**Hand-over after the visit to the prosthetic workshop**

The customer fits about 200 below-knee prosthetic legs a year for neighbouring clinics. They want a complete right leg with electric vacuum suspension: a pump draws the air from the socket and so holds it on the limb. Every socket must follow one wearer's limb, but everything else should be the same from leg to leg.

What they need:

- Wearers up to 160 kg, walking daily. ISO 10328 proof and cyclic tests apply.
- A size 28 foot (280 mm) that goes into ordinary shoes.
- No more than 390 mm from the ground to the end of the limb.
- 2.4 kg complete, without liner and sleeve.
- The forefoot should give at least 14 mm at the ball under a 160 kg wearer's weight, and return it. The heel must soften the landing.
- At least 8 mm of give along the shank, and at least 12° of sprung twist each way.
- The fitter must be able to tilt the socket over the foot by 6° in any direction, and to shift it sideways by 7 mm without tilting it.
- Clinics swap parts from stock, so the leg has to use the adult modular connections: M6 on a 36 mm square below the socket, and the standard pyramid on a 25 mm radius dome.
- Vacuum up to 0.68 bar below the outside air. The wearer's sleeve seals on the socket's brim, and nothing may chafe it.
- One 3.7 V lithium cell and 1 W for the pump. A charge should last a day's wear.
- Rain, sweat and washing: IP68 for the electrics.
- The pump must come off for service without disturbing the leg's alignment, and its air path must be cleanable.

# The design

**What a 160 kg step asks**

1. **Load.** 160 kg × 9.81 = 1,570 N. I take 1.3 times that, 2,040 N, at every step. On the ball, 127 mm ahead of the shank axis, it bends the shank with 2,040 × 0.127 = 260 N m. The other case is 2,040 N on the heel's tip.

**Fitting springs, shock unit and pump under the limb**

2. **The shock unit stands in front of the foot's blade, not on it.** The unit is 89 mm tall. On top of the same blade it would put the limb's end at about 437 mm. Bolted to the blade's upright, it leaves it at about 347 mm.

3. **The pump sits on the socket's lateral wall.** A pump in line with the shank would carry 260 N m through its own case, and removing it would take the leg apart. On the wall, two screws free it. It reaches 140 mm above the socket's base, below the frame's lowest trim at 150 mm, so it stays clear of the sleeve.

**A foot that bends for years**

4. **Steel springs.** Carbon laminate would be lighter and more supple, but our shop doesn't lay it up. Stainless 420 at 48 HRC can be milled, hardened and peened here. The price is mass and stiffness.

5. **Blade.** It is 42 mm wide, 7.5 mm thick at its upper bolts and 10.5 mm below the housing's boss, and tapers to 2 mm at the toes. One slot takes the carrier's fixings and keel and runs out as the toe split, so no hole is drilled in the bend. A flute in the back carries the slot on upward, so it has no abrupt end on the tension face. Beside the slot the section modulus is 561 mm³: 2,040 N × 160 mm / 561 = 582 MPa. With a reversed fatigue limit of 450 MPa and a strength of 1,700, a load from zero may reach 1/(1/900 + 1/3,400) = 712 MPa. Grooves in the edges remove steel that bending hardly loads.

6. **Heel spring.** It hangs under the blade from a 7075 carrier. At its root, 8 × 26 mm, it sees 2,040 × 84 / 277 = 620 MPa. Further out, the same load on the very tip would give a thickness of 3.6 mm 2,040 × 22.4 / 62.6 = 730 MPa. That is just over the 712 MPa allowed, and nearer its middle, at 5.1 mm, 2,040 × 41.2 / 122 = 689 MPa would be barely under it. So its whole outer half is thicker: 4 mm at the first place gives 2,040 × 22.4 / 77.3 = 591 MPa, and 5.5 mm at the second 2,040 × 41.2 / 142 = 592 MPa. This makes the heel about 12% stiffer, and its life must still be tested. A spur on the carrier stops it after 9 mm.

7. **Blade bolts.** The forefoot load levers the blade off the housing about the lower end of their contact, 29 mm below the two M8 bolts: 2,040 × 157 / 29 = 11 kN, or 5.5 kN each. A washer plate spreads this.

8. **Shell.** One polyurethane skin, 2.3 mm thick with a 3 mm tread and a rim 7 mm deep, is thin enough to peel off its last. It needs no seam round the tread. A knitted sock lets the springs slide inside.

**One coil for shock and twist**

9. **Spring.** A separate torsion element would need its own height and bearing. A 5.6 mm wire with six working coils, 24.4 mm in mean diameter, gives 111 N/mm along the shank and 0.38 N m/° in twist. Pins in notches drive both ends.

10. **Guide.** The hardened tube runs in two PTFE-lined bushes, 46.5 mm between centres. Each takes 260 / 0.0465 = 5.6 kN, or 21 MPa over 34 × 8 mm. The housing's flanks stay undrilled: beside the upper bush, even a 3 mm cross hole would be at an estimated 98% of its fatigue allowance.

11. **Stops.** A urethane bumper joins in over the last 4 mm. Four urethane sleeves end both the 10 mm stroke and the ±15° twist. A padded shoulder screw ends the rebound.

**Tilt and shift in one joint**

12. **Double receiver.** A single pyramid joint tilts but can't shift the socket. Two dome centres 70 mm apart, each with ±7°, shift it by 70 × sin 7° = 8.5 mm when they tilt in opposite ways. The lower pyramid is one piece with the sliding tube. Pyramids and receiver are 420 at 45 HRC.

**A socket for one limb, airtight and strong**

13. **Two shells.** Sintered PA12 takes any shape without tooling, but I don't trust it to hold vacuum. A formed LDPE inner socket is therefore the vessel, with the port as its only hole. The frame carries the load: just above the socket adapter a 5.3 mm wall at 41 mm mean radius sees about 260,000 / (π × 41² × 5.3) = 9 MPa, a fifth of sintered PA12's strength of about 48. Its fatigue life is for the cyclic test to show.

14. **Metal to metal.** The socket adapter's bosses pass through the frame's floor and stand on the block. Plastic would creep under the screws' preload.

**Vacuum from 1 W**

15. **Pump.** An eccentric with 0.7 mm throw drives a diaphragm through 1.4 mm and sweeps about 0.1 cm³. The gas work is at most 101 kPa × 0.1 cm³ / 2.72 = 3.7 mJ a turn, a mean of 0.6 mN m against the motor's rated 1.3. The peak is 72 mm² × 0.068 N/mm² × 0.7 mm = 3.4 mN m against 4.6. No gearing is needed.

16. **Air path.** Air passes a foam filter, a screen, two duckbill valves and the pump, and leaves through a muffler. Port bolt, valve retainer and exhaust fitting unscrew for cleaning. The sensor reads ahead of the duckbills, and a barometer reads the air outside.

17. **Electrics.** Charging is inductive, so no contact pierces the cover. A membrane vent equalises the pressure, and a silicone button inside a guard rim works the switch. Three short leads run to motor, cell and coil, with plugs that don't fit each other's headers. The coil's lead has a loop, so the cover lifts 30 mm before it is unplugged.

**Making 200 a year**

- Blade and heel spring: cut flat, formed, milled, hardened, peened. Stock stays on the edges until after forming.
- Housing, cap, seats, tube, pyramids and receiver: turned, and milled where they aren't round.
- Carrier, block, pump plate, pump base, crankcase and rod: milled.
- Frame and pump cover: sintered and painted. The frame's upper edge is smoothed by hand before painting. The frame is made from a scan of the finished inner socket, and is the jig for its port hole.
- Inner socket: drawn over a model of the limb.
- Shell, diaphragm and button: moulded. Gaskets and valve sheet: cut from sheet.
- Bought: motor, cell, coil, sensor, bushes, bearing, duckbills, seals and screws.

**Assembly and service**

1. Dowel and screw the carrier to the blade, and the heel spring to the carrier.
2. Load seats and spring into the tube, and tie them with the rebound screw. Slide this up into the housing, which already holds its bushes and wiper, close the cap, then bond on the 37 mm dome, which can't pass the bushes.
3. Bolt the unit to the blade, pull on the sock, and lever the foot into the shell toes first.
4. Bed the adapter in epoxy in the frame, and screw the block and the upper pyramid tight to it while this is wet, so the epoxy takes up the floor's tolerance.
5. Fit the inner socket, pump plate and port bolt, then the finished pump over its dowel.
6. Join the halves with the receiver, align, and tighten the set screws to 15 N m.

**Check against the brief**

- 160 kg, ISO 10328: missed until the upper pyramid is stronger. Its edge is at an estimated 98% of its fatigue allowance, and a break there can throw the wearer. It needs a larger round at that edge or more steel behind it, to be worked out. The proof and cyclic tests of the whole leg follow that.
- One wearer's limb, the rest common: met; only the two socket shells follow the limb.
- Foot 280 mm: met to within 2 mm, about 282 mm; the fit in shoes is to be tested.
- Ground to limb 390 mm: met, about 347 mm.
- Mass 2.4 kg: missed. I estimate 2.76 kg, of which the two steel springs are 0.9 kg. Carbon springs made outside would have to save 0.36 kg of that, and need new fixings. Do you want them at their price, or may the leg weigh 2.76 kg?
- Forefoot 14 mm: to be tested; estimated at 16 mm. An 80 kg wearer gets only half of that.
- Heel softness: to be tested.
- Shank give 8 mm: not shown. The travel is 10 mm, but its end takes about 2,750 N. An 80 kg wearer's weight uses 785 / 111 − 2.5 = 4.6 mm of it. How freely it slides under full forefoot load is to be tested, since the bushes then resist with 0.05 × 2 × 5.6 kN = 560 N. With an evenly stiff bumper, a 2,040 N step would then give only about 7.2 mm, so a softer bumper has to be worked out.
- Twist 12°: travel met, 15°. Its return is to be tested: at a friction coefficient of 0.05 the loaded bushes resist with 0.05 × 2 × 5.6 kN × 17 mm = 9.5 N m, more than the spring's 5.7, so the tube may turn back only as the forefoot unloads. Freer return needs rolling guides, which are bulkier than the bushes; is return at that moment enough for your wearers?
- Tilt 6° and shift 7 mm: met, 7° and 8.5 mm.
- Modular connections: met, M6 on a 36 mm square and pyramids on 25 mm radius domes.
- 0.68 bar: to be tested. The estimated limit is 0.75 bar at sea level, so the top setting is out of reach above roughly 800 m. Do any of your wearers live higher? The pump's dead space would then have to shrink.
- Sleeve not chafed: to be tested. The pump stays 10 mm below the frame's lowest trim, but the frame's own edge is only as smooth as the hand work leaves it. Both it and the brim are square in the model, and need a drawn round before release.
- 3.7 V and 1 W: met, the motor takes 3.7 V × 0.25 A = 0.93 W.
- A day's charge: to be tested. 550 mAh / 250 mA gives 2.2 hours of pumping, so it depends on the sleeve's leakage. The board's supply, at its full 30 mA, would alone empty the cell in 18 hours, so its mean draw must be worked out too.
- IP68: to be tested. The painted, sintered cover is the doubtful piece, and needs resin in its pores if it seeps. Sweat can also pit the bare 420 receiver and upper pyramid; a coating for them is still to be chosen.
- Pump service without realignment, cleanable air path: met, with two screws on the wall and three fittings that unscrew.

The model that follows doesn't have the stronger upper pyramid, the softer bumper or the rounded socket edges yet. These hold up its release, and nobody should walk on the leg without the stronger pyramid. Weight, twist and vacuum wait for your answers.

design.py (build123d, millimetres) builds the pieces and their assembly, and ends with product, the parts list, where each made piece names the folder of its shop programs. Its other words: bodies: what moves as one, the first standing still; joins: how the copies of a body hold; joints: a tree, each at 0 in the pose drawn; after: joints that move first; holds_by: the pair that keeps a setting, or hand, or load; stops: copies that meet at the end of a range; loops: pins that close a linkage; springs: their two ends; cables: drawn only; order: each copy with the way it comes from, and how far; show: about six seconds of the product at work; comes_out: pulls right out; along: threaded on before the wire is fixed; bends: pressed aside as the other moves; limbs: a latch, tab or flap that bends as part of its piece; carries: the load of its use; yearly: how many are made in a year; spec: the ratings, loads, sizes and flows of such a product; turn: leaves its place by turning; drives: what moves each axis; tools: tool points with their payload. Part 1 of 3:

FILE: design.py
"""Right below-knee prosthesis: vacuum socket with a side-mounted pump, double receiver, shock and torsion unit, blade foot."""

import functools
import math

from build123d import *


# The shank axis is z. The toes point to -x, and the medial side is -y.

CLEARANCE = {2: 2.2, 4: 4.5, 5: 5.5, 6: 6.6, 8: 8.5}
TAP_DRILL = {2: 1.6, 4: 3.3, 5: 4.2, 6: 5, 8: 6.8}

# ---- Foot shell and sock
# A row is a section that runs from a to b in side view: ax, az, bx, bz, medial y, lateral y, fullness at a and at b, lateral shift at a and at b.
TOE_ROWS = [
    (-191, -0.5, -176, -0.5, -13, 36, 4, 3, 0, 0),
    (-202, 4.5, -165, -0.7, -23, 45, 4.2, 3, 0, 0),
    (-204, 13, -158, -0.9, -27, 49, 4.2, 3.2, 0, 0),
    (-200, 22, -152, -1.1, -30, 50, 4.2, 3.5, 0, 0),
    (-184, 27, -146, -1.3, -33, 51, 4.2, 3.8, -2, 0),
    (-156, 30, -138, -1.5, -37, 51, 3.6, 3.8, -5, 0),
]
FOOT_ROWS = [
    (-126, 38, -124, -2, -40, 51, 2.6, 3.4, -10, 0),
    (-100, 49, -98, -2, -43, 48, 2.3, 3.2, -10, 0),
    (-80, 60, -66, 1, -39, 44, 2.2, 2.8, -8, 5),
    (-66, 69, -30, 5, -34, 40, 2.2, 2.6, -5, 10),
    (-60, 73, 10, 3, -31, 39, 2.2, 2.7, -2, 6),
    (-56, 75, 52, -4, -31, 38, 2.2, 3.1, 0, 1),
    (-54, 77, 79, 6, -32, 38, 2.2, 3.1, 0, 0),
    (-53, 79, 79, 39, -33, 38, 2.2, 2.6, 0, 1),
    (-52, 81, 74, 66, -36, 39, 2.2, 2.2, 0, 2),
    (-52, 83, 70, 83, -37, 39, 2.2, 2, 0, 3),
]
TOE_TIP_X, TOE_ROOT_X, TOE_LINE_R, TOE_DROP = -203, -112, 26, 0.28
CREASES, CREASE_W, CREASE_DEPTH, CREASE_END_X = [(3, -1), (17, 15), (29, 28), (39, 39)], 2.8, 6, -116  # y between two toes, at their tips and at their roots
NAILS, NAIL_SLOPE = [(-194, -10, 22, 8), (-195, 10, 19.5, 4.5), (-186, 23, 19, 4), (-175, 34, 18, 3.5), (-161, 44, 17.5, 3)], 24  # x, y, z, half width
RIM_Z, RIM_ROUND, ANKLE_FLARE = FOOT_ROWS[-1][1], 1.5, 0.0008
ANKLE_OPENING = [(-40, 2), (-36, -9), (-18, -20), (5, -24), (30, -23), (43, -16), (45, 0), (43, 15), (31, 25), (7, 30), (-12, 28), (-30, 17)]
GATE_MARK, GATE_MARK_D, GATE_MARK_H = (60, 4), 7, 0.4
# The shell is one skin of solid polyurethane, thin enough to be peeled off its last, with a thick rim and a reinforced slot for each spring's tip
SHELL_T, TREAD_T, RIM_T, NAIL_BED_T, NAIL_BED_X, INNER_CREASE_W = 2.3, 3, 7, 4.2, (-170, -190), 3.6
TOE_TREAD_X, TOE_TREAD_RISE = -156, 4  # the tread thickens toward the toes' tips
UNDER_TOES = (-189, -6, -178, -6, -11, 33, 4, 3, 0, 0)  # the last's first row, below the tread
SOLE_T, POCKET_R = 6, 1.2  # under the ball
TOE_SEAT_L, TOE_RAMP_L, TOE_HOOD_L, TOE_HOOD_FLARE = 56, 12, 11, 1  # the blade's toes slide under a hood
HEEL_SEAT_L, HEEL_LIP, HEEL_LEAD_IN = 20, 3, 3  # the heel spring's tip snaps under a lip
ARCH_RIBS, ARCH_RIB_X, ARCH_RIB_PITCH, ARCH_RIB_T, ARCH_RIB_Y, ARCH_RIB_GAP = 10, -30, 7.5, 1.6, (-19, 25), 0.8  # they keep the arch in shape, clear of the sock
# The sock between the springs' tips. A row: x, floor z, roof z, half width, radius at the floor and at the roof
SOCK_ROWS = [(-100, 7.5, 17, 21.9, 1.2, 2), (-66, 11, 37, 22, 6, 8), (-48, 10.4, 52, 22, 11, 12), (-30, 14.6, 66, 22, 7, 16), (-12, 14.6, 68, 22, 7, 10), (22, 10.5, 70, 22, 7, 6), (40, 8.4, 40, 18, 3, 6)]
SOCK_T, SOCK_PINCHED, SOCK_TIP = 0.6, 0.5, 0.9
SOCK_MOUTH, SOCK_MOUTH_SLOPE = (-28, 0, 70), 34.3  # it is open to the back
CUFF = [(4, -20.5, 70, 3), (-8, -16, 71, 6), (-20, -9.5, 70, 8), (-28, 2, 69, 9), (-21, 14, 69, 8), (-8, 21, 69, 7), (8, 25.5, 67, 4)]  # x, y, z, radius
FLOOR_Z = SOLE_T + SOCK_PINCHED

# ---- Blade, heel spring and carrier
BLADE_X, BLADE_TOP, BLADE_W, BLADE_T = 30, 257, 42, 7.5  # at its bolts
ANKLE_T, ANKLE_INNER_R, SWELL_R = 10.5, 47.5, 40  # for fatigue, the steel's front swells behind the housing's boss, and stays so down to the ankle's bend
BLADE_CORNER, BLADE_TOP_ROUND, BLADE_TOP_W, BLADE_TOP_FLARE = 7, 4, 39, 10  # the top is rounded both ways, and the round runs out down each edge
ANKLE_Z, ANKLE_R, ANKLE_BEND = 100, 58, 70
BALL_R, BALL_INNER_R, BALL_BEND, TOE_FLAT, TOE_CORNER = 110, 100, 21.5, 40, 10
SLOPE_T, TOE_T = (10.3, 5.5), (3.8, 2)  # it tapers inside the shell: at the slope's head and foot, and at the back and the front of the toes
SLOPE_TAPER, TAPER_R = [(58, 8.1), (72, 6.8)], 100  # along the slope: place and thickness
# The keel's slot goes on up the back as a flute, so that it has no end on the face that is in tension; the carrier's screws lie in it
FLUTE_DEPTH, FLUTE_FLOOR_R, FLUTE_TIP_W, FLUTE_TIP_R, FLUTE_NARROWS_Z = 7.5, 1, 7, 3.2, (213, 230)
# Inside the shell, a groove in each edge takes out the steel that bending hardly loads; it is shallow round the bend, and has a deep part along the slope
EDGE_GROOVE_WIDTHS, EDGE_GROOVE_DEPTHS, EDGE_GROOVE_TURN, EDGE_GROOVE_DEEP, EDGE_GROOVE_END_T = (5, 4.6), (6.5, 11), 33, (2, 56), 8.2
# One slot takes the carrier's dowel and screws, widens for its keel, and runs out as the split between the toes, so that no hole is drilled where the blade bends
SLOT_W, KEEL_SLOT_W, SPLIT_W, SLOT_BLEND_R = 6.4, 13, 5, 40
SLOT_WIDENS, SLOT_TURN, SLOT_NARROWS = (32, 50), 81, (68, 88)  # down from its upper end, and along the slope
BLADE_BOLT_Z, BLADE_BOLT_Y, DOWEL_Z, DOWEL_D, DOWEL_HOLE_D, DOWEL_L = 241, 9.5, 250, 5, 5.1, 12
BOLT_YS = (-BLADE_BOLT_Y, BLADE_BOLT_Y)
WASHER_PLATE_W, WASHER_PLATE_T, WASHER_PLATE_EDGE = 35, 2, 4
HEEL_T, HEEL_TIP_T, HEEL_SEAT_Z, HEEL_FRONT_X, HEEL_FULCRUM_X = 8, 2, 24, -62, -25
HEEL_BEND_X, HEEL_R, HEEL_DOWN, HEEL_SLOPE_L, HEEL_TAPER = -16, 64, 6.5, 72.5, [(2, 7.2), (31, 5.5), (50, 4)]  # along the slope: place and thickness
HEEL_NOSE_W, HEEL_BOLT_W, HEEL_W, HEEL_TIP_W, HEEL_TIP_L, HEEL_CORNER = 9, 17, 26, 29, 28, 9
HEEL_PIVOT_X, HEEL_FLEX, SPUR_ALONG = 2, 8.3, 22.5  # the heel spring's tip rises 9 mm as if it turned here, and the spring then lies on the carrier's spur
HEEL_BOLT_X, HEEL_THREAD_L, HEEL_DOWEL_X, HEEL_DOWEL_D, HEEL_DOWEL_HOLE_D, HEEL_DOWEL_L = -48, 12, -57.5, 4, 4.1, 10  # far ahead of the fulcrum, where the spring is hardly bent
CARRIER_TOP, CARRIER_T, RECESS_Y, RECESS_Z, RECESS_W, RECESS_H, RECESS_DEPTH = 128, 6, 13.5, 116, 9, 14, 2.5
CARRIER_BOLTS_Z, CARRIER_THREAD_L, CARRIER_DRILL_L = (103, 114), 9, 10.5
CARRIER_DOWEL_Z, CARRIER_DOWEL_D, CARRIER_DOWEL_L, CARRIER_DOWEL_SUNK = 123, 6, 12, 4.5  # it butts the slot's end and takes the heel's load
SADDLE_Z, SADDLE_R, SADDLE_TURN, SADDLE_NOSE_X = 108.5, 25, 60, -2
SADDLE_BACK_R, SADDLE_BACK_TURN = 43, 32.5  # it falls away from the blade by a hair, so that this bends freely behind it
# The loop is a round rim about a dished field with a window. Its crown leaves the plate level. A corner: x, z, radius
RIB_W, RIB_ROUND, RIB_CROWN_Z = 12, 5, 122
RIB_SWEEP = [(10.5, RIB_CROWN_Z, 9.5), (-3, 102.5, 60), (-11, 83, 35)]
LOOP_FIELD, FIELD_DEPTH, FIELD_DISH_R = [(18, 125, 4.2), (18, 93.5, 15), (-9.5, 76.5, 4.2), (0.5, 99.5, 40)], 3, 4
LOOP_WINDOW = [(13, 115, 3), (13, 95, 8), (-3.5, 84.5, 2.3)]
KEEL_THROAT, KEEL_BROW_Z, KEEL_KNEE, KEEL_ROOT_X, SPUR_NOSE, SPUR_ARCH = (-12.5, 69), 34, (10, 48), 17, 2.5, (-4, 25)
KEEL_POCKET, KEEL_POCKET_R, KEEL_WEB = [(-10, 29), (10, 26), (7, 48), (13, 74), (4, 74), (-38, 44), (-22, 36)], 3.5, 2.5
SADDLE_POCKETS, SADDLE_POCKET_Y, SADDLE_POCKET_W = [(79, 85.6, 10.5), (79, 94, 19)], 13.5, 11.5  # from the back: lowest and highest z, and the floor's x

# ---- Shock and torsion unit
HOUSING_D, HOUSING_TOP, SEAM_Z, CAP_BOTTOM, CAP_R = 42, 256, 210, 167, 11
BOSS_W, WAIST_X, WAIST_R, BOSS_THREAD_L, BOSS_DRILL_L = 40, 17.5, 9, 10.4, 12.3
BOSS_POCKET_Z, BOSS_POCKET_W, BOSS_POCKET_H, BOSS_POCKET_DEPTH = 224, 28, 20, 8.5  # in front of the blade
FINE_PITCH, THREAD_DEPTH = 1, 0.7
CAP_THREAD, CAP_THREAD_L, SPIGOT_BOTTOM, SEAM_GAP = 40, 10, 177, 0.2
SHANK_L, SHANK_ROOT_R = 14, 0.5  # the spigot keeps its full wall round the lower bush, and its thread begins below that
SPIGOT_D = CAP_THREAD - 2 * THREAD_DEPTH
CAP_BORE, CAP_WELL, CAP_FLOOR_Z = 39, 35, 171.5
GUIDE_D, BUSH_OD, BUSH_L, NECK_BORE = 34, 36, 8, 34.6
WIPER_OD, WIPER_Z, WIPER_H, WIPER_CORD = 38, 252.5, 7, 1.5
RUNNING, PRESS = 0.08, 0.08  # play and interference, on the diameter
STROKE, TWIST = 10, 15
TUBE_BOTTOM, TUBE_TOP, TUBE_END_T, TUBE_END_R, TUBE_BORE = 183, 270, 6, 1.2, 31.4
VANES, VANE_W, VANE_TOP, SLEEVE_W, SLEEVE_CAP, SLEEVE_Y, SLEEVE_L = 4, 4, 185.5, 10, 1.5, 11.4, 5
SPRING_OD, SPRING_WIRE, SPRING_COILS, SPRING_L, SPRING_FREE, SPRING_NOTCH = 30, 5.6, 6, 62, 64.5, 2.7  # 111 N/mm and 0.38 N m a degree; chrome-silicon wire, peened and preset
DRIVE_PIN_D, DRIVE_PIN_HOLE_D, DRIVE_PIN_L, DRIVE_PIN_OUT, DRIVE_PIN_PLAY, LOWER_PIN_Y, UPPER_PIN_Y = 4, 3.98, 8, 2.5, 0.02, 11.6, 12.4
SEAT_D, SEAT_T, SEAT_GRIP, VANE_HUB_D, COLUMN_D, COLUMN_BORE, POST_D, POST_BORE = 30.4, 5.5, 6.5, 20, 18.5, 16, 16.5, 11
NOSE_D, NOSE_L, NOSE_THREAD_L, NOSE_PILOT_D, NOSE_PILOT_H = 14, 25, 11.5, 8, 2
REBOUND_D, REBOUND_L, REBOUND_HEAD_D, REBOUND_PAD_T = 6, 30, 10, 3
BUMPER_D, BUMPER_BORE, BUMPER_L, BUMPER_SUNK, BUMPER_CRUSH = 13.5, 6.6, 18, 4, 4
SPRING_TOP = TUBE_TOP - TUBE_END_T
SPRING_Z, SPRING_ID = SPRING_TOP - SPRING_L, SPRING_OD - 2 * SPRING_WIRE
SPIGOT_GRIP_D = SPRING_ID  # each dead coil is sprung over its spigot
NOSE_Z = SPRING_TOP - NOSE_L
BUMPER_TOP = NOSE_Z - STROKE + BUMPER_CRUSH
NOTCH_TOP = VANE_TOP + SLEEVE_CAP + STROKE
BUSH_Z = NOTCH_TOP + 1  # the tube's notches never reach it

# ---- Adult modular pyramid and receiver, measured from the dome's centre
DOME_R, DOME_Z, DOME_D, ALIGN = 25, 254, 37, 7
PYRAMID_W, PYRAMID_ANGLE, PYRAMID_TOP, PYRAMID_ROOT, PYRAMID_ROOT_R, SET_SCREW_Z = 16.5, 14, 34, 23, 3, 30
HEAD_ROOT_R, HEAD_HOLLOW_Z = 3, 21  # under the dome, the lower pyramid's head runs out round into the tube's end; it is hollow up to here
RECEIVER_H, RECEIVER_D, RECEIVER_END_D, RECEIVER_FLATS, RECEIVER_SEAT_Z = 32, 39.5, 33.6, 34, 19
BARREL_R, GROOVE_W, GROOVE_R, SET_SCREW_SINK_D = 28, 6.6, 5, 8.8
SEAT_INNER_D, SEAT_RELIEF = 27, 1.7  # inside its seat, the receiver clears the pyramid's root
RECEIVER_BORE, RECEIVER_MOUTH_Z, RECEIVER_STRAIGHT = 26.4, 22, 6.6  # from the middle, the bore closes toward each mouth like the pyramid
SET_SCREW_L, SET_SCREW_WALL = 12, 12.2  # from the pyramid's face: the screws lie just under the barrel's skin
RECEIVER_Z = DOME_Z + RECEIVER_SEAT_Z + RECEIVER_H / 2
UPPER_DOME_Z = 2 * RECEIVER_Z - DOME_Z

# ---- Standard four-hole face: M6 on a 36 mm square
HOLE_PITCH, PLATE_HOLE_D, PLATE_SINK_D = 36, 6.4, 12
COLLAR_D, COLLAR_Z, PLATE_NECK_D, PLATE_NECK_R = 38.6, 12, 35.8, 1.5  # the neck's round runs out into the plate just inside the screws' heads
PLATE_Z, PLATE_T, PLATE_EAR_R, PLATE_WAIST = 316, 4, 6.5, 39
PILOT_D, PILOT_H, HOLLOW_MOUTH_D, HOLLOW_NECK_Z, HOLLOW_D, HOLLOW_Z, HOLLOW_TOP_D, HOLLOW_TOP = 34, 2, 32, 7.5, 29, 15.3, 16, 19  # the hollow narrows inside the neck
UPPER_HEAD_ROOT_R = 1  # the pyramid's four corners run out round into the dome
BLOCK_W, BLOCK_T, BLOCK_R = 51, 11, 9
BLOCK_HOLLOW_D, BLOCK_HOLLOW_H = 42, 6
ADAPTER_D, ADAPTER_BOSS_D, ADAPTER_ROOT_R, ADAPTER_THREAD_L, ADAPTER_DRILL_L = 72, 12, 5, 11.5, 13
SOCKET_Z = PLATE_Z + PLATE_T + BLOCK_T

# ---- Socket, from its base. A row: z, front x, back x, half width
BASE_R, BASE_FLARE, BASE_ROUND = 34.5, 0.4, 5
BASE_ROWS = [(z, -r, r, r) for z in (0, 11, 22) for r in [BASE_R + BASE_FLARE * z]]
BOWL_ROWS = [(7.7, -12, 12, 12), (9.5, -23, 23, 23), (14.5, -34, 34, 34), (24, -44, 43, 42)]
LIMB_ROWS = [(37, -52, 51, 49), (55, -52.5, 57, 53), (73, -53, 64, 55), (99, -54, 66, 57), (127, -55, 67.5, 58), (151, -56, 68.5, 59), (169, -58, 74, 60),
             (194, -73, 82, 61), (222, -78, 85, 62), (250, -82, 88, 63), (280, -86, 91, 64)]
SOCKET_FULLNESS, INNER_T, NEST_PLAY, GLUE_GAP = 2.3, 3, 0.3, 0.2
FLOOR_T, FRAME_T, FRAME_LOW_T, FRAME_THINS_Z = 11, 3, 5.3, (37, 85)  # the wall thickens toward the base, where the moment gathers
BOWL_Z = BOWL_ROWS[0][0] + FRAME_LOW_T + NEST_PLAY
DISH_FLAT_D, DISH_R, DISH_D, SEAT_FLAT_D, SEAT_RIM_Z, FLOOR_HOLE_D = 24, 37, 68.4, 38, 22.3, PILOT_D  # the adapter's top follows the inner socket's end
SEAT_R = ((ADAPTER_D - SEAT_FLAT_D) ** 2 / 4 + (SEAT_RIM_Z - FLOOR_T) ** 2) / (2 * (SEAT_RIM_Z - FLOOR_T))  # its underside leaves the flat on a tangent
TRIM_TURN = -12  # the wings stand askew to the foot
FRAME_TRIM = [(-100, 170), (-80, 172), (-64, 178), (-52, 190), (-42, 203), (-19, 226), (3, 235), (23, 228), (33, 213), (40, 188), (49, 164), (58, 155), (70, 151), (85, 150), (100, 150)]
BRIM_TRIM = [(-100, 194), (-85, 195), (-67, 202), (-52, 213), (-29, 234), (-10, 248), (8, 252), (26, 248), (43, 232), (51, 205), (55, 181), (60, 171), (66, 169), (73, 173), (85, 176), (100, 176)]

# ---- Side-mounted vacuum pump on the lateral wall: x runs up the socket
PUMP_AT = (9, 62, 90)  # all of it lies below the lowest trim, clear of the wearer's sleeve
PUMP_L, PUMP_W, PUMP_H, PUMP_R, PUMP_WALL = 82, 35, 36, 3.5, 2
BASE_T, EAR_W, EAR_T, EARS = 8, 10, 5, [(-45, 4), (45, -4)]
MOUNT_L, MOUNT_W, MOUNT_T, MOUNT_R, PAD_EDGE, PAD_DEPTH, PAD_DRAFT, EAR_BOSS_D, EAR_BOSS_H = 102, 28, 3, 6, 2.5, 20, 6, 9, 6
MOUNT_WINDOW = (27, 21, 4, (12.5, -4))
KEY_AT, KEY_D, KEY_L, KEY_PLAY = (33, -8.5), 3, 6, 0.3  # the pump goes on one way round only
AXIS_Y, PORT_X, PORT_D, PORT_THREAD, PORT_HOLE_D, PORT_KEY = -4, -16, 4.8, 8, 11, 4
PORT_BOSS_D, PORT_BOSS_H, PORT_HEAD_D, PORT_HEAD_T, PORT_BOLT_L, FILTER_L = 22, 9, 20, 1.8, 10.5, 8
PORT_RING_ID, PORT_RING_CORD, PORT_GROOVE_W, PORT_GROOVE_DEPTH = 15, 1.5, 2, 1.15
PORT_FLAT_W, PORT_FLAT_L = 24, 56  # a flat in the inner socket's wall sinks the port bolt's head, and runs out upward
INLET_OD, INLET_ID, INLET_DEPTH, INLET_T, SCREEN_D, SCREEN_T = 24, 18, 1.2, 1.5, 7, 0.2
TUNNEL_D, TUNNEL_NECK_D, TUNNEL_TOP, AIRWAY_D = 5.1, 3.2, 11.7, 1.5
DUCKBILL_D, DUCKBILL_L, DUCKBILL_FLANGE_D, DUCKBILL_FLANGE, DUCKBILL_SQUEEZED, SPACER_L = 2.8, 3.2, 5, 0.6, 0.48, 3
RETAINER_THREAD, RETAINER_PITCH, RETAINER_L, RETAINER_HEAD_D, RETAINER_HEAD_T, RETAINER_KEY = 6, 0.5, 2.6, 7.4, 1, 2.5
HEAD_X, HEAD_L, HEAD_W, HEAD_R, HEAD_Z, HEAD_PITCH = -24, 20, 22, 2.5, 13, (11, 16.4)
VALVE_X, FLAP_W, FLAP_L, FLAP_SLIT, RELIEF_W = 3, 2.4, 2.5, 0.9, 3
VALVE_SHEET_D, VALVE_SHEET_FLAT, VALVE_SHEET_T, VALVE_PLATE_T, FLANGE_T, MOTOR_WALL = 15.6, 5, 0.5, 2.5, 2, 2
CHAMBER_D, CHAMBER_FLOOR_D, CHAMBER_GAP, DIAPHRAGM_D, DIAPHRAGM_T, DIAPHRAGM_BOSS_D, DIAPHRAGM_H = 12, 6.5, 0.2, 15.4, 0.8, 7, 2.5
INSERT_D, INSERT_T, INSERT_NECK_D, STUD_D, STUD_L, STUD_RELIEF_L = 5.5, 0.7, 3.5, 2, 3.2, 1
THROW, MOTOR_Z, MOTOR_D, MOTOR_L, MOTOR_BOSS_D, MOTOR_PITCH, MOTOR_SHAFT_D, MOTOR_SHAFT_L = 0.7, 25, 15, 24, 6, 10, 2, 6.5
HUB_D, HUB_L, HUB_GAP, CRANK_SHOULDER_D = 5.5, 5, 0.5, 4
BEARING_ID, BEARING_OD, BEARING_W, ROD_EYE_D, ROD_SHOULDER_D, ROD_T = 3, 7, 3, 10, 5.8, 4.5
BOND_PLAY = 0.03  # both rings of the bearing are set in retaining compound
EXHAUST_Y, EXHAUST_Z, EXHAUST_D, EXHAUST_DEPTH, EXHAUST_THREAD, EXHAUST_THREAD_L, EXHAUST_WAY_D = -8, 4, 5, 3, 4, 4, 2
EXHAUST_COLLAR, EXHAUST_COLLAR_D, EXHAUST_FLATS, NIPPLE_D, BARB_D, BARB_L = 2.5, 7, 6, 3.2, 3.8, 6
HOSE_ID, HOSE_OD, HOSE_L = 3, 5, 13
SENSOR_X, SENSOR_BORE, SENSOR_RING_Z = -9, 3.1, 7.25
BOARD_Z, BOARD_T, BOARD_X, BOARD_STEP, BOARD_W, BOARD_POST_D = 9.3, 1, (-13, 33), (11, 7), 30, 4.6
BOARD_SCREWS = [(-7, -12), (30, -12), (14, 12)]
ANTENNA_AT, BASE_FLOOR, CELL_POCKET = (26, 7), 1.5, (42, 6.5)
DECK_POCKET = [(-2, -14.5), (26, -14.5), (26, -5), (39, -5), (39, 9), (33, 9), (33, 14.5), (18, 14.5), (18, 7), (-2, 7)]
SWITCH_AT, SWITCH_H, SWITCH_TRAVEL = (27, -5.5), 9.5, 0.25
MOTOR_PLUG, CELL_PLUG, COIL_PLUG, HEADER_H = (16, -4), (15, 4), (16.5, -11), 4.3
JST_SH, JST_GH = (1, 2.9, 3), (1.25, 4.25, 4.5)  # pitch, a header's depth, and its width beyond the outer pins; no plug fits another's header
CELL_AT, CELL_SIZE, TAPE_T = (-12, 11.5), (42, 7, 20), 1
VENT_AT, VENT_D, VENT_HOLE_D, VENT_T = (4, 3), 8, 2, 0.3
COIL_AT, COIL_D, COIL_BORE, COIL_T = (-2, 22), 17, 6, 1.2
COIL_BOARD, COIL_CIRCUIT = (12, 11, 0.6), (10, 9, 1)  # behind the ferrite: tuning capacitor, rectifier and regulator
COVER_GASKET_T, COVER_STEP, COVER_LOW, COVER_BOSS_D, COVER_STOP_D, COVER_PITCH = 2, (13, 21), 25, 6.4, 4, (75, 28)
BUTTON_D, BUTTON_HOLE_D, BUTTON_RIM, BUTTON_H, BUTTON_DOME_R, BUTTON_GRIP, BUTTON_GAP = 10, 7, 0.6, 1.5, 15, 0.25, 0.5
GUARD_OD, GUARD_ID, GUARD_H = 15, 12, 2
COVER_Z = BASE_T + 0.75 * COVER_GASKET_T
VALVE_POCKET = 0.8 * VALVE_SHEET_T
DIAPHRAGM_Z = HEAD_Z + VALVE_PLATE_T
CHAMBER_DEPTH = THROW + CHAMBER_GAP
ROD_L = MOTOR_Z - DIAPHRAGM_Z - DIAPHRAGM_H
RETAINER_RELIEF_D, RETAINER_RELIEF_L = 5.3, 1
RETAINER_Z = INLET_DEPTH + RETAINER_HEAD_T
VALVE_Z = RETAINER_Z + RETAINER_L
TUNNEL_STEP = VALVE_Z + 2 * DUCKBILL_SQUEEZED + SPACER_L
BOARD_TOP = BOARD_Z + BOARD_T

UP = (Align.CENTER, Align.CENTER, Align.MIN)
DOWN = (Align.CENTER, Align.CENTER, Align.MAX)


def sin(degrees):
    return math.sin(math.radians(degrees))


def cos(degrees):
    return math.cos(math.radians(degrees))


def outline(*items):
    """A face through points. A third number rounds that corner, or chamfers it if negative; a bare number is the radius of a clockwise arc to the next point."""
    points = [p for p in items if isinstance(p, tuple)]
    with BuildSketch() as face:
        with BuildLine():
            here, radius = points[0], 0
            for item in (*items[1:], points[0]):
                if not isinstance(item, tuple):
                    radius = item
                    continue
                RadiusArc(here[:2], item[:2], radius) if radius else Line(here[:2], item[:2])
                here, radius = item, 0
        make_face()
        for x, y, size in (p for p in points if len(p) == 3):
            corner = face.vertices().sort_by_distance((x, y, 0))[0]
            fillet(corner, size) if size > 0 else chamfer(corner, -size)
    return face.sketch


def rounded(length, width, radius, centre=(0, 0)):
    with BuildSketch() as plan:
        with Locations(centre):
            RectangleRounded(length, width, radius)
    return plan.sketch


def ring_section(outer, inner, length, edge=0.3):
    return outline((inner / 2, 0), (outer / 2, 0, -edge), (outer / 2, length, -edge), (inner / 2, length))


def mirrored(side):
    """A face that is symmetric about the x axis, from the points of one side."""
    return outline(*[(x, -y, *r) for x, y, *r in side], *reversed(side))


def skin(rows, wall=0.0, count=24, relief=None):
    """A smooth solid that follows rows, or the room that lies wall inside it; wall is one size, or one for each row."""
    rows = [(*row, wall[k] if isinstance(wall, list) else wall) for k, row in enumerate(rows)]
    fine = [rows[0]]
    for before, row, after in zip(rows, rows[1:], [*rows[2:], None]):
        fine.append([(p + q) / 2 for p, q in zip(before, row)])
        fine.append([(p + 6 * q + r) / 8 for p, q, r in zip(before, row, after)] if after else row)
    rings = []
    for ax, az, bx, bz, y0, y1, full_a, full_b, shift_a, shift_b, _ in fine:
        ring = []
        for k in range(count):
            c, s = -cos(360 * k / count), sin(360 * k / count)
            full, shift = (full_a, shift_a) if c > 0 else (full_b, shift_b)
            reach = (abs(c) ** full + abs(s) ** full) ** (-1 / full)
            u, v = c * reach, s * reach
            ring.append(Vector(ax + bx + u * (ax - bx), y0 + y1 + v * (y1 - y0) + 2 * shift * u * u, az + bz + u * (az - bz)) / 2)
        rings.append(ring)
    wires = []
    for i, (ring, (*_, wall)) in enumerate(zip(rings, fine)):
        before, after = rings[max(i - 1, 0)], rings[min(i + 1, len(rings) - 1)]
        middle, axis = (ring[0] + ring[count // 2]) / 2, (ring[0] - ring[count // 2]).cross(Vector(0, 1, 0)).normalized()
        normals = [(after[k] - before[k]).cross(ring[(k + 1) % count] - ring[k - 1]).normalized() for k in range(count)]
        normals = [n if n.dot(middle - p) > 0 else -n for n, p in zip(normals, ring)]
        along = wall * sum(n.dot(axis) for n in normals) / count
        across = [n - axis * n.dot(axis) for n in normals]
        points = [p + axis * along + a * ((wall - along * n.dot(axis)) / a.dot(a)) for p, n, a in zip(ring, normals, across)]
        if relief:
            points = [relief(p, n) for p, n in zip(points, normals)]
        wires.append(Wire([Edge.make_spline(points, periodic=True, parameters=list(range(count + 1)))]))
    return Solid.make_loft(wires)


# ---------------------------------------------------------------- Foot


def toe_relief(point, inward, width=CREASE_W):
    """Presses the creases into the forefoot, and sets the lesser toes back and down."""
    along = min(max((point.X - CREASE_END_X) / (TOE_TIP_X - CREASE_END_X), 0), 1)
    crease = sum((1 + ((point.Y - root - (tip - root) * along) / width) ** 2) ** -1.5 for tip, root in CREASES)
    x, y, z = point + inward * (CREASE_DEPTH * crease * math.tanh(2.6 * along) ** 2 * math.tanh(max(point.Z - 1, 0) / 9) ** 2)
    fade, lateral = max((x - TOE_ROOT_X) / (TOE_TIP_X - TOE_ROOT_X), 0) ** 1.3, max(y - CREASES[0][0], 0)
    return Vector(x + fade * (lateral ** 2 + 2 * min(y - NAILS[0][1], 0) ** 2 * fade ** 4) / (2 * TOE_LINE_R), y, z - fade * TOE_DROP * max(z - 5, 0) * sin(2 * lateral))


@functools.cache
def foot_outside():
    with BuildPart() as foot:
        add(skin(TOE_ROWS + FOOT_ROWS, count=144, relief=toe_relief))
        split(bisect_by=Plane.XY)
        fillet(foot.faces().sort_by(Axis.Z)[-1].edges(), RIM_ROUND)
        for x, y, z, half in NAILS:
            with BuildSketch(Plane((x, y, z), x_dir=(cos(NAIL_SLOPE), 0, sin(NAIL_SLOPE)), z_dir=(-sin(NAIL_SLOPE), 0, cos(NAIL_SLOPE)))):
                Ellipse(1.1 * half, half)
            extrude(amount=6, mode=Mode.SUBTRACT)
        with Locations((*GATE_MARK, RIM_Z)):
            Cylinder(GATE_MARK_D / 2, GATE_MARK_H, align=UP)
    return foot.part


def inside_relief(point, inward):
    """The same relief, a wall further in; the wall thickens under the nails."""
    wall = SHELL_T + (NAIL_BED_T - SHELL_T) * min(max((point.X - NAIL_BED_X[0]) / (NAIL_BED_X[1] - NAIL_BED_X[0]), 0), 1) * math.tanh(max(point.Z, 0) / 3)
    x, y, z = toe_relief(point, inward, INNER_CREASE_W) + inward * wall
    return Vector(x, y, point.Z + SHELL_T if point.Z < 0 else RIM_Z if point.Z > RIM_Z - 0.01 else z)


def tip_rows(tip, thickness, width, sections):
    """The sock round a spring's tip. A section: how far back it lies, how much narrower it is, and how far its roof stands off the spring."""
    rows = []
    for back, inset, flare in sections:
        x, floor = on(tip, SOCK_TIP - back, -SOCK_PINCHED)
        rows.append((x, floor, floor + thickness + 2 * SOCK_PINCHED + flare, width / 2 - inset + SOCK_T, POCKET_R, POCKET_R))
    return rows


def toe_rows():
    return tip_rows(TOE_TIP, TOE_T[1], BLADE_W, [(0, TOE_CORNER / 2, 0), (TOE_CORNER / 2, 0, 0.2), (TOE_HOOD_L, 0, TOE_HOOD_FLARE), (TOE_SEAT_L, 0, 4.2)])


def heel_rows():
    return tip_rows(HEEL_TIP, HEEL_TIP_T, HEEL_TIP_W, [(0, HEEL_CORNER / 2, 0), (HEEL_LIP, 0, 0.2), (2 * HEEL_LIP, 0, HEEL_LEAD_IN)])


def sock_shape(lining=0.0):
    """The room that the sock takes, or what it leaves inside it."""
    with BuildPart() as room:
        for k, (x, floor, roof, half, low, high) in enumerate([*toe_rows(), *SOCK_ROWS, *heel_rows()[::-1]]):
            floor, roof, half, low, high = floor + lining, roof - lining, half - lining, low - lining, high - lining
            with BuildSketch(Plane.YZ.offset(x + lining * ((k == 0) - (x > 0)))):
                add(outline((-half, floor, low), (half, floor, low), (half, roof, high), (-half, roof, high)))
        loft(ruled=True)
    return room.part


def tip_seats():
    """A pad under each spring's tip, and over it a hood or a lip between two cheeks."""
    (toe, toe_floor, toe_roof, *_), (bend, _, bend_roof, toe_half, *_), (hood, hood_floor, hood_roof, *_), (ball, ball_floor, *_) = toe_rows()
    (heel, heel_floor, heel_roof, *_), (lip, lip_floor, lip_roof, heel_half, *_), (mouth, mouth_floor, *_) = heel_rows()
    toe_block = outline((toe - SHELL_T, 0), (toe - SHELL_T, hood_roof + SHELL_T, SHELL_T), (hood, hood_roof + SHELL_T, 1), (hood, hood_floor), (ball, ball_floor), (ball + TOE_RAMP_L, 0))
    heel_block = outline((heel - HEEL_SEAT_L, 0), (heel - HEEL_SEAT_L, mouth_floor, 2), (mouth, mouth_floor), (lip, lip_floor), (lip, lip_roof + 1), (heel, lip_roof + SHELL_T), (heel + HEEL_SEAT_L, 0))
    toe_slot = outline((toe, toe_floor), (toe, toe_roof), (bend, bend_roof), (hood, hood_roof), (hood, hood_floor))
    heel_slot = outline((heel, heel_floor), (heel, heel_roof), (lip, lip_roof), (lip, lip_floor))
    with BuildPart() as seats:
        for block, slot, half in ((toe_block, toe_slot, toe_half), (heel_block, heel_slot, heel_half)):
            extrude(Plane.XZ * block, half + SHELL_T, both=True)
            extrude(Plane.XZ * slot, half, both=True, mode=Mode.SUBTRACT)
    return seats.part


def arch_ribs():
    with BuildPart() as ribs:
        for x in (ARCH_RIB_X + k * ARCH_RIB_PITCH for k in range(ARCH_RIBS)):
            (x0, z0, *_), (x1, z1, *_) = next(pair for pair in zip(SOCK_ROWS, SOCK_ROWS[1:]) if pair[1][0] > x)
            top, (medial, lateral) = z0 + (z1 - z0) * (x - x0) / (x1 - x0) - ARCH_RIB_GAP, ARCH_RIB_Y
            with BuildSketch(Plane.YZ.offset(x)):
                add(outline((medial, 0), (lateral, 0), (lateral, top, 2), (medial, top, 2)))
            extrude(amount=ARCH_RIB_T / 2, both=True)
    return ribs.part


@functools.cache
def foot_last():
    """The core that the shell is moulded on."""
    with BuildPart() as last:
        add(skin([UNDER_TOES, *TOE_ROWS, *FOOT_ROWS], count=72, relief=inside_relief))
        split(bisect_by=Plane.XY.offset(TREAD_T))
        split(bisect_by=Plane((TOE_TREAD_X, 0, TREAD_T), z_dir=(sin(TOE_TREAD_RISE), 0, cos(TOE_TREAD_RISE))))
        split(bisect_by=Plane.XY.offset(RIM_Z - RIM_T), keep=Keep.BOTTOM)
        add([tip_seats(), arch_ribs()], mode=Mode.SUBTRACT)
        add(ankle_core())
    return last.part


def ankle_core():
    with BuildPart() as core:
        for z in (RIM_Z - RIM_T - 1, RIM_Z + 30):
            grow = 1 + ANKLE_FLARE * (z - RIM_Z)
            with BuildSketch(Plane.XY.offset(z)):
                with BuildLine():
                    Spline(*[(grow * x, grow * y) for x, y in ANKLE_OPENING], periodic=True)
                make_face()
        loft()
    return core.part


def make_foot_shell():
    """One moulding; the springs go in through the ankle."""
    with BuildPart() as shell:
        add(foot_outside())
        add(foot_last(), mode=Mode.SUBTRACT)
    return shell.part


def make_sock():
    """A knitted glide sock round both springs; its spare length is bunched in front of the ankle."""
    path, folds = Edge.make_spline([Vector(p[:3]) for p in CUFF]), 4 * (len(CUFF) - 1)
    with BuildPart() as sock:
        for lining, mode in ((0, Mode.ADD), (SOCK_T, Mode.SUBTRACT)):
            add(sock_shape(lining), mode=mode)
        split(bisect_by=Plane(SOCK_MOUTH, z_dir=(sin(SOCK_MOUTH_SLOPE), 0, cos(SOCK_MOUTH_SLOPE))), keep=Keep.BOTTOM)
        for k in range(folds + 1):
            i = min(k // 4, len(CUFF) - 2)
            with BuildSketch(Plane(path @ (k / folds), x_dir=(path % (k / folds)).cross(Vector(0, 0, 1)), z_dir=path % (k / folds))):
                Circle(CUFF[i][3] + (CUFF[i + 1][3] - CUFF[i][3]) * (k / 4 - i) - 0.5 * (k % 2))
        loft()
        for section, width in ((carrier_saddle(), BLADE_W), (carrier_rib(), RIB_W)):
            extrude(Plane.XZ * section, width / 2, both=True, mode=Mode.SUBTRACT)
    return sock.part


SLOPE, TOE_RISE = 90 - ANKLE_BEND, BALL_BEND + ANKLE_BEND - 90
BLADE_BACK_X = BLADE_X + BLADE_T
CARRIER_X = BLADE_BACK_X - ANKLE_T
BOSS_LEAN = math.degrees(math.atan2(ANKLE_T - BLADE_T, BLADE_BOLT_Z - SEAM_Z))  # the boss seats on the blade's swell
SLOPE_TOP = Vector(BLADE_BACK_X - ANKLE_R * (1 - cos(ANKLE_BEND)), 0, ANKLE_Z - ANKLE_R * sin(ANKLE_BEND))
SLOPE_L = (SLOPE_TOP.Z - FLOOR_Z - BALL_R * (1 - cos(SLOPE))) / sin(SLOPE)
# The underside of the blade's three flats: x runs toward the toes, and z through the thickness.
UPRIGHT_PLANE = Plane((BLADE_BACK_X, 0, BLADE_TOP), x_dir=(0, 0, -1), z_dir=(-1, 0, 0))
SLOPE_PLANE = Plane(SLOPE_TOP, x_dir=(-cos(SLOPE), 0, -sin(SLOPE)), z_dir=(-sin(SLOPE), 0, cos(SLOPE)))
BALL_CENTRE = SLOPE_PLANE.from_local_coords((SLOPE_L, 0, BALL_R))
TOE_PLANE = Plane(BALL_CENTRE - Vector(sin(TOE_RISE), 0, cos(TOE_RISE)) * BALL_R, x_dir=(-cos(TOE_RISE), 0, sin(TOE_RISE)), z_dir=(sin(TOE_RISE), 0, cos(TOE_RISE)))
TOE_TIP = Plane(TOE_PLANE.from_local_coords((TOE_FLAT, 0, 0)), x_dir=TOE_PLANE.x_dir, z_dir=TOE_PLANE.z_dir)


def on(plane, x, thickness=0.0):
    """A point of a flat, in side view."""
    point = plane.from_local_coords((x, 0, thickness))
    return point.X, point.Z


def boss_x(z):
    """The seat between the blade and the housing's boss."""
    return BLADE_X + (z - BLADE_BOLT_Z) * sin(BOSS_LEAN) / cos(BOSS_LEAN)


def blade_side():
    top = BLADE_TOP + 1
    upright = [(boss_x(top), top), (CARRIER_X, SEAM_Z, SWELL_R), (CARRIER_X, ANKLE_Z)]
    slope = [on(SLOPE_PLANE, 0, SLOPE_T[0]), *[(*on(SLOPE_PLANE, *place), TAPER_R) for place in SLOPE_TAPER], on(SLOPE_PLANE, SLOPE_L, SLOPE_T[1])]
    front = [*upright, ANKLE_INNER_R, *slope, BALL_INNER_R, on(TOE_PLANE, 0, TOE_T[0]), on(TOE_TIP, 0, TOE_T[1])]
    back = [on(TOE_TIP, 0), on(TOE_PLANE, 0), -BALL_R, on(SLOPE_PLANE, SLOPE_L), on(SLOPE_PLANE, 0), -ANKLE_R, (BLADE_BACK_X, ANKLE_Z), (BLADE_BACK_X, top)]
    return outline(*front, *back)


def blade_top(length):
    """On the upright's plane: the top's outline, whose flanks flare out through the blade's edges."""
    return mirrored([(0, BLADE_TOP_W / 2, BLADE_CORNER), (length, BLADE_TOP_W / 2 + length * sin(BLADE_TOP_FLARE) / cos(BLADE_TOP_FLARE))])


SLOT_END_Z = CARRIER_DOWEL_Z + (CARRIER_DOWEL_D - SLOT_W) / 2
SLOT_PLANE = Plane((BLADE_BACK_X, 0, SLOT_END_Z), x_dir=(0, 0, -1), z_dir=(-1, 0, 0))

def upright_slot(start):
    """On the slot's plane, down the upright and round the bend."""
    return mirrored([(start, SLOT_W / 2), (SLOT_WIDENS[0], SLOT_W / 2, SLOT_BLEND_R), (SLOT_WIDENS[1], KEEL_SLOT_W / 2, SLOT_BLEND_R), (SLOT_TURN, KEEL_SLOT_W / 2)])


def keel_slot(start, end):
    """On the slope's plane."""
    return mirrored([(start, KEEL_SLOT_W / 2), (SLOT_NARROWS[0], KEEL_SLOT_W / 2, SLOT_BLEND_R), (SLOT_NARROWS[1], SPLIT_W / 2, SLOT_BLEND_R), (end, SPLIT_W / 2)])


def blade_flute():
    """On the back; it narrows toward the bolts, and runs out in the bend."""
    full, tip = (SLOT_END_Z - z for z in FLUTE_NARROWS_Z)
    return SLOT_PLANE * mirrored([(tip, FLUTE_TIP_W / 2, FLUTE_TIP_R), (full, KEEL_SLOT_W / 2, SLOT_BLEND_R), (SLOT_WIDENS[1] + KEEL_SLOT_W, KEEL_SLOT_W / 2)])


def edge_grooves():
    """In side view, midway between the blade's faces: the whole groove, and its deep part."""
    start, end = EDGE_GROOVE_DEEP
    with BuildLine() as middle:
        straight = Line(on(SLOPE_PLANE, end, EDGE_GROOVE_END_T / 2), on(SLOPE_PLANE, 0, SLOPE_T[0] / 2))
        JernArc(straight @ 1, straight % 1, ANKLE_R - ANKLE_T / 2, EDGE_GROOVE_TURN)
    with BuildSketch() as whole:
        SlotArc(middle.wire(), EDGE_GROOVE_WIDTHS[0])
    with BuildSketch() as deep:
        SlotCenterPoint(straight @ ((1 - start / end) / 2), straight @ 0, EDGE_GROOVE_WIDTHS[1])
    return whole.sketch, deep.sketch


def fluted(plan, depth, way):
    """What a bull-nosed cutter takes out under a plan."""
    with BuildPart() as room:
        extrude(plan, depth, way)
        fillet(room.faces().sort_by(Axis((0, 0, 0), way))[-1].edges(), FLUTE_FLOOR_R)
    return room.part


def make_blade():
    with BuildPart() as blade:
        extrude(UPRIGHT_PLANE * blade_top(BLADE_TOP), 3 * SLOPE_L, UPRIGHT_PLANE.z_dir)
        fillet(blade.faces().sort_by(Axis.X)[-1].edges().sort_by(Axis.Z)[1:], BLADE_TOP_ROUND)
        extrude(Plane.XZ * blade_side(), BLADE_W / 2, both=True, mode=Mode.INTERSECT)
        with BuildSketch(TOE_TIP):
            Rectangle(2 * TOE_CORNER, BLADE_W)
            add(rounded(4 * TOE_CORNER, BLADE_W, TOE_CORNER, (-2 * TOE_CORNER, 0)), mode=Mode.SUBTRACT)
        extrude(amount=BLADE_T, mode=Mode.SUBTRACT)
        extrude(SLOT_PLANE * upright_slot(0), ANKLE_R, both=True, mode=Mode.SUBTRACT)
        extrude(SLOPE_PLANE * keel_slot(0, 3 * SLOPE_L), TOE_FLAT, both=True, mode=Mode.SUBTRACT)
        add(fluted(blade_flute(), FLUTE_DEPTH, (-1, 0, 0)), mode=Mode.SUBTRACT)
        for groove, depth in zip(edge_grooves(), EDGE_GROOVE_DEPTHS):
            for side in (-1, 1):
                add(fluted(Plane.XZ.offset(side * BLADE_W / 2) * groove, depth, (0, side, 0)), mode=Mode.SUBTRACT)
        with Locations(Plane.YZ.offset(BLADE_BACK_X)):
            for places, d in (([(y, BLADE_BOLT_Z) for y in BOLT_YS], CLEARANCE[8]), ([(0, DOWEL_Z)], DOWEL_HOLE_D), ([(0, SLOT_END_Z)], SLOT_W)):
                with Locations(*places):
                    Hole(d / 2, ANKLE_T)
    return blade.part


HEEL_UNDER_Z = HEEL_SEAT_Z - HEEL_T
HEEL_PLANE = Plane((HEEL_BEND_X + HEEL_R * sin(HEEL_DOWN), 0, HEEL_UNDER_Z - HEEL_R * (1 - cos(HEEL_DOWN))), x_dir=(cos(HEEL_DOWN), 0, -sin(HEEL_DOWN)), z_dir=(sin(HEEL_DOWN), 0, cos(HEEL_DOWN)))
HEEL_TIP = Plane(HEEL_PLANE.from_local_coords((HEEL_SLOPE_L, 0, 0)), x_dir=HEEL_PLANE.x_dir, z_dir=HEEL_PLANE.z_dir)


def heel_side():
    top = [(HEEL_FRONT_X, HEEL_SEAT_Z), (HEEL_FULCRUM_X + HEEL_T / 2, HEEL_SEAT_Z, HEEL_R), *[(*on(HEEL_PLANE, *place), HEEL_R) for place in HEEL_TAPER], on(HEEL_TIP, 0, HEEL_TIP_T)]
    return outline(*top, on(HEEL_TIP, 0), on(HEEL_PLANE, 0), -HEEL_R, (HEEL_BEND_X, HEEL_UNDER_Z), (HEEL_FRONT_X, HEEL_UNDER_Z))


def spur_tip(along):
    """Where the heel spring's top lies at the end of its travel."""
    (start, thick), (end, thin) = HEEL_TAPER[:2]
    top = HEEL_PLANE.from_local_coords((along, 0, thick + (thin - thick) * (along - start) / (end - start)))
    pivot = Vector(HEEL_PIVOT_X, 0, HEEL_SEAT_Z)
    point = pivot + (top - pivot).rotate(Axis.Y, -HEEL_FLEX)
    return point.X, point.Z


def heel_plan(tip_x):
    """Narrow where it is thick, over the fulcrum, and widest at its tip; its nose is narrower than the keel."""
    root = [(HEEL_FULCRUM_X + way * HEEL_T, HEEL_W / 2, 20) for way in (-0.5, 2)]
    return mirrored([(HEEL_FRONT_X, HEEL_NOSE_W / 2, 3), (HEEL_BOLT_X, HEEL_BOLT_W / 2, 20), *root, (tip_x - HEEL_TIP_L, HEEL_TIP_W / 2, 20), (tip_x, HEEL_TIP_W / 2, HEEL_CORNER)])


def make_heel_spring():
    with BuildPart() as spring:
        extrude(Plane.XZ * heel_side(), HEEL_W, both=True)
        extrude(heel_plan(on(HEEL_TIP, 0, HEEL_TIP_T)[0]), 2 * HEEL_SEAT_Z, both=True, mode=Mode.INTERSECT)
        for x, d in ((HEEL_BOLT_X, CLEARANCE[8]), (HEEL_DOWEL_X, HEEL_DOWEL_HOLE_D)):
            with Locations((x, 0, HEEL_SEAT_Z)):
                Hole(d / 2, HEEL_T + 1)
    return spring.part


PLATE_FRONT_X = CARRIER_X - CARRIER_T
SADDLE_KNEE = (PLATE_FRONT_X - SADDLE_R * (1 - cos(SADDLE_TURN)), SADDLE_Z - SADDLE_R * sin(SADDLE_TURN))
SADDLE_HEEL = (CARRIER_X - SADDLE_BACK_R * (1 - cos(SADDLE_BACK_TURN)), ANKLE_Z - SADDLE_BACK_R * sin(SADDLE_BACK_TURN))


def carrier_saddle():
    """The part of the carrier that is as wide as the blade and lies in its bend."""
    nose_z = SADDLE_KNEE[1] - (SADDLE_KNEE[0] - SADDLE_NOSE_X) * cos(SADDLE_TURN) / sin(SADDLE_TURN)
    return outline((CARRIER_X, CARRIER_TOP, 1), (PLATE_FRONT_X, CARRIER_TOP, 1.5), (PLATE_FRONT_X, SADDLE_Z), SADDLE_R, SADDLE_KNEE, (SADDLE_NOSE_X, nose_z, 1),
                   (SADDLE_NOSE_X, SADDLE_HEEL[1], 1), SADDLE_HEEL, -SADDLE_BACK_R, (CARRIER_X, ANKLE_Z))


def carrier_rib():
    """The loop, and the keel that reaches through the blade's slot to the heel spring. Behind its seat it arches over the spring, and ends in the spur that stops it."""
    spur = [(HEEL_FULCRUM_X + HEEL_T / 2, HEEL_SEAT_Z, 20), (*SPUR_ARCH, 20), (*spur_tip(SPUR_ALONG - SPUR_NOSE), 10), (*spur_tip(SPUR_ALONG + SPUR_NOSE), 1.5)]
    keel = [(*KEEL_THROAT, 12), (HEEL_FRONT_X, KEEL_BROW_Z, 8), (HEEL_FRONT_X, HEEL_SEAT_Z), *spur, (*KEEL_KNEE, 50), (KEEL_ROOT_X, SADDLE_HEEL[1], 3.2), (SADDLE_HEEL[0] - 0.3, SADDLE_HEEL[1])]
    return outline((CARRIER_X - 1, RIB_CROWN_Z), *RIB_SWEEP, *keel, (CARRIER_X - 1, ANKLE_Z))


def loop_field():
    return outline(*LOOP_FIELD)


def keel_pocket():
    return Plane.XZ * outline(*[(*corner, KEEL_POCKET_R) for corner in KEEL_POCKET])


def saddle_pocket(side, low, high):
    return Plane.YZ.offset(CARRIER_X) * rounded(SADDLE_POCKET_W, high - low, 3.2, (side * SADDLE_POCKET_Y, (low + high) / 2))


def carrier_recess(side):
    return Plane.YZ.offset(PLATE_FRONT_X) * rounded(RECESS_W, RECESS_H, 4, (side * RECESS_Y, RECESS_Z))


def loop_dish(side):
    """What a ball-nosed cutter takes out of one side of the loop."""
    with BuildPart() as dish:
        extrude(Plane.XZ.offset(side * (RIB_W / 2 - FIELD_DEPTH)) * loop_field(), 2 * FIELD_DISH_R, (0, -side, 0))
        fillet(dish.faces().sort_by(Axis((0, 0, 0), (0, side, 0)))[-1].edges(), FIELD_DISH_R)
    return dish.part


def make_heel_carrier():
    with BuildPart() as carrier:
        extrude(Plane.XZ * carrier_rib(), RIB_W / 2, both=True)
        fillet([e for f in carrier.faces().filter_by(Plane.XZ) for e in f.edges() if e.center().Z > RIB_CROWN_Z - 0.01], RIB_ROUND)
        for side in (-1, 1):
            extrude(Pos(0, side * KEEL_WEB / 2) * keel_pocket(), RIB_W, (0, side, 0), mode=Mode.SUBTRACT)
            add(loop_dish(side), mode=Mode.SUBTRACT)
        extrude(Plane.XZ * outline(*LOOP_WINDOW), RIB_W, both=True, mode=Mode.SUBTRACT)
        extrude(Plane.XZ * carrier_saddle(), BLADE_W / 2, both=True)
        for side in (-1, 1):
            extrude(carrier_recess(side), RECESS_DEPTH, (1, 0, 0), mode=Mode.SUBTRACT)
            for low, high, floor in SADDLE_POCKETS:
                extrude(saddle_pocket(side, low, high), CARRIER_X - floor, (-1, 0, 0), mode=Mode.SUBTRACT)
        with Locations(Plane.YZ.offset(CARRIER_X)):
            with Locations(*[(0, z) for z in CARRIER_BOLTS_Z]):
                Hole(6 / 2, CARRIER_THREAD_L)
                Hole(TAP_DRILL[6] / 2, CARRIER_DRILL_L)
            with Locations((0, CARRIER_DOWEL_Z)):
                Hole(CARRIER_DOWEL_D / 2, CARRIER_DOWEL_SUNK)
                Hole((CARRIER_DOWEL_D - 0.2) / 2, CARRIER_DOWEL_SUNK + 0.5)
        for x, d, depth in ((HEEL_BOLT_X, 8, HEEL_THREAD_L), (HEEL_BOLT_X, TAP_DRILL[8], HEEL_THREAD_L + 2), (HEEL_DOWEL_X, HEEL_DOWEL_D, HEEL_DOWEL_L / 2)):
            with Locations((x, 0, HEEL_SEAT_Z)):
                Cylinder(d / 2, depth, align=UP, mode=Mode.SUBTRACT)
    return carrier.part


def washer_plate_outline():
    """From the bolts' centre line; its peak covers the dowel."""
    end, peak = WASHER_PLATE_W / 2 - BLADE_BOLT_Y, DOWEL_Z - BLADE_BOLT_Z + WASHER_PLATE_EDGE
    with BuildSketch() as plate:
        add(outline((-BLADE_BOLT_Y, -end), end, (-BLADE_BOLT_Y, end), (0, peak, WASHER_PLATE_EDGE), (BLADE_BOLT_Y, end), end, (BLADE_BOLT_Y, -end)))
        with GridLocations(2 * BLADE_BOLT_Y, 0, 2, 1):
            Circle(CLEARANCE[8] / 2, mode=Mode.SUBTRACT)
    return plate.sketch


def make_washer_plate():
    with BuildPart() as plate:
        extrude(washer_plate_outline(), WASHER_PLATE_T, (0, 0, 1))
    return plate.part


# ---------------------------------------------------------------- Shock and torsion unit


def housing_section(outer):
    """From the seam: the threaded spigot below it, and the bore with its shoulders for the bushes and the wiper ring."""
    top, bottom, start = HOUSING_TOP - SEAM_Z, SPIGOT_BOTTOM - SEAM_Z, -SHANK_L - CAP_THREAD_L
    return outline((NECK_BORE / 2, bottom, -0.3), (SPIGOT_D / 2, bottom, -0.4), (SPIGOT_D / 2, start), (CAP_THREAD / 2, start + THREAD_DEPTH),
                   (CAP_THREAD / 2, 0, SHANK_ROOT_R), (outer / 2, 0), (outer / 2, top), (WIPER_OD / 2, top, -0.3), (WIPER_OD / 2, WIPER_Z - SEAM_Z), (BUSH_OD / 2, WIPER_Z - SEAM_Z, -0.3),
                   (BUSH_OD / 2, BUSH_Z - SEAM_Z), (NECK_BORE / 2, BUSH_Z - SEAM_Z))


def housing_outline():
    """The barrel, and the waisted boss that seats on the blade."""
    r, back = HOUSING_D / 2, boss_x(BLADE_TOP)
    waist_y = math.sqrt((r + WAIST_R) ** 2 - WAIST_X ** 2)
    flare = math.degrees(math.atan2(BOSS_W / 2 - waist_y, back - WAIST_X) + math.asin(WAIST_R / math.dist((WAIST_X, waist_y), (back, BOSS_W / 2))))
    x0, y0 = WAIST_X * r / (r + WAIST_R), waist_y * r / (r + WAIST_R)
    x1, y1 = WAIST_X + WAIST_R * sin(flare), waist_y - WAIST_R * cos(flare)
    return outline((-r, 0), -r, (x0, -y0), WAIST_R, (x1, -y1), (back, -BOSS_W / 2, 0.8), (back, BOSS_W / 2, 0.8), (x1, y1), WAIST_R, (x0, y0), -r)


def vanes(play=0.0):
    """The lower seat's cross, in plan."""
    with BuildSketch() as cross:
        with PolarLocations(0, VANES // 2, angular_range=180):
            Rectangle(HOUSING_D + 2 * VANE_W, VANE_W + play)
    return cross.sketch


def boss_pocket():
    return Plane.YZ.offset(BLADE_X) * rounded(BOSS_POCKET_W, BOSS_POCKET_H, 5, (0, BOSS_POCKET_Z - SEAM_Z))


BOSS_PLANE = Plane((CARRIER_X, 0, 0), x_dir=(sin(BOSS_LEAN), 0, cos(BOSS_LEAN)), z_dir=(cos(BOSS_LEAN), 0, -sin(BOSS_LEAN)))


def make_shock_housing():
    with BuildPart() as housing:
        revolve(Plane.XZ * housing_section(2 * HOUSING_D), Axis.Z)
        extrude(housing_outline(), 100, both=True, mode=Mode.INTERSECT)
        chamfer(housing.faces().sort_by(Axis.Z)[-1].outer_wire().edges(), 0.4)
        split(bisect_by=BOSS_PLANE, keep=Keep.BOTTOM)
        with Locations(Plane.YZ.offset(BLADE_X)):
            with Locations((-BLADE_BOLT_Y, BLADE_BOLT_Z - SEAM_Z), (BLADE_BOLT_Y, BLADE_BOLT_Z - SEAM_Z)):
                Hole(8 / 2, BOSS_THREAD_L)
                Hole(TAP_DRILL[8] / 2, BOSS_DRILL_L)
            with Locations((0, DOWEL_Z - SEAM_Z)):
                Hole(DOWEL_D / 2, DOWEL_L / 2)
                Hole((DOWEL_D - 0.2) / 2, DOWEL_L / 2 + 0.6)
        extrude(boss_pocket(), BOSS_POCKET_DEPTH, (-1, 0, 0), mode=Mode.SUBTRACT)
        extrude(Plane.XY.offset(VANE_TOP - SEAM_Z) * vanes(RUNNING), SPIGOT_BOTTOM - VANE_TOP, mode=Mode.SUBTRACT)
    return housing.part


CAP_THREADED = (SEAM_Z - SHANK_L - CAP_BOTTOM - FINE_PITCH, SEAM_Z - SHANK_L - CAP_BOTTOM - CAP_THREAD_L - FINE_PITCH)


def cap_section():
    """It stops short of the seam, and so clamps the lower seat's vanes in the housing's notches."""
    top, floor, step = SEAM_Z - SEAM_GAP - CAP_BOTTOM, CAP_FLOOR_Z - CAP_BOTTOM, SPIGOT_BOTTOM - CAP_BOTTOM - 0.5
    mouth, (start, end) = (CAP_THREAD + RUNNING) / 2, CAP_THREADED
    return outline((0, 0), (HOUSING_D / 2, 0, CAP_R), (HOUSING_D / 2, top, -0.3), (mouth, top, -0.2), (mouth, start), (CAP_THREAD / 2, start), (CAP_THREAD / 2, end),
                   (CAP_BORE / 2, end - 0.5), (CAP_BORE / 2, step), (CAP_WELL / 2, step - 2), (CAP_WELL / 2, floor, 0.8), (0, floor))


def make_shock_cap():
    with BuildPart() as cap:
        revolve(Plane.XZ * cap_section(), Axis.Z)
    return cap.part


def bush_spacer_section():
    return ring_section(BUSH_OD - RUNNING, GUIDE_D + 0.3, WIPER_Z - BUSH_Z - 2 * BUSH_L)
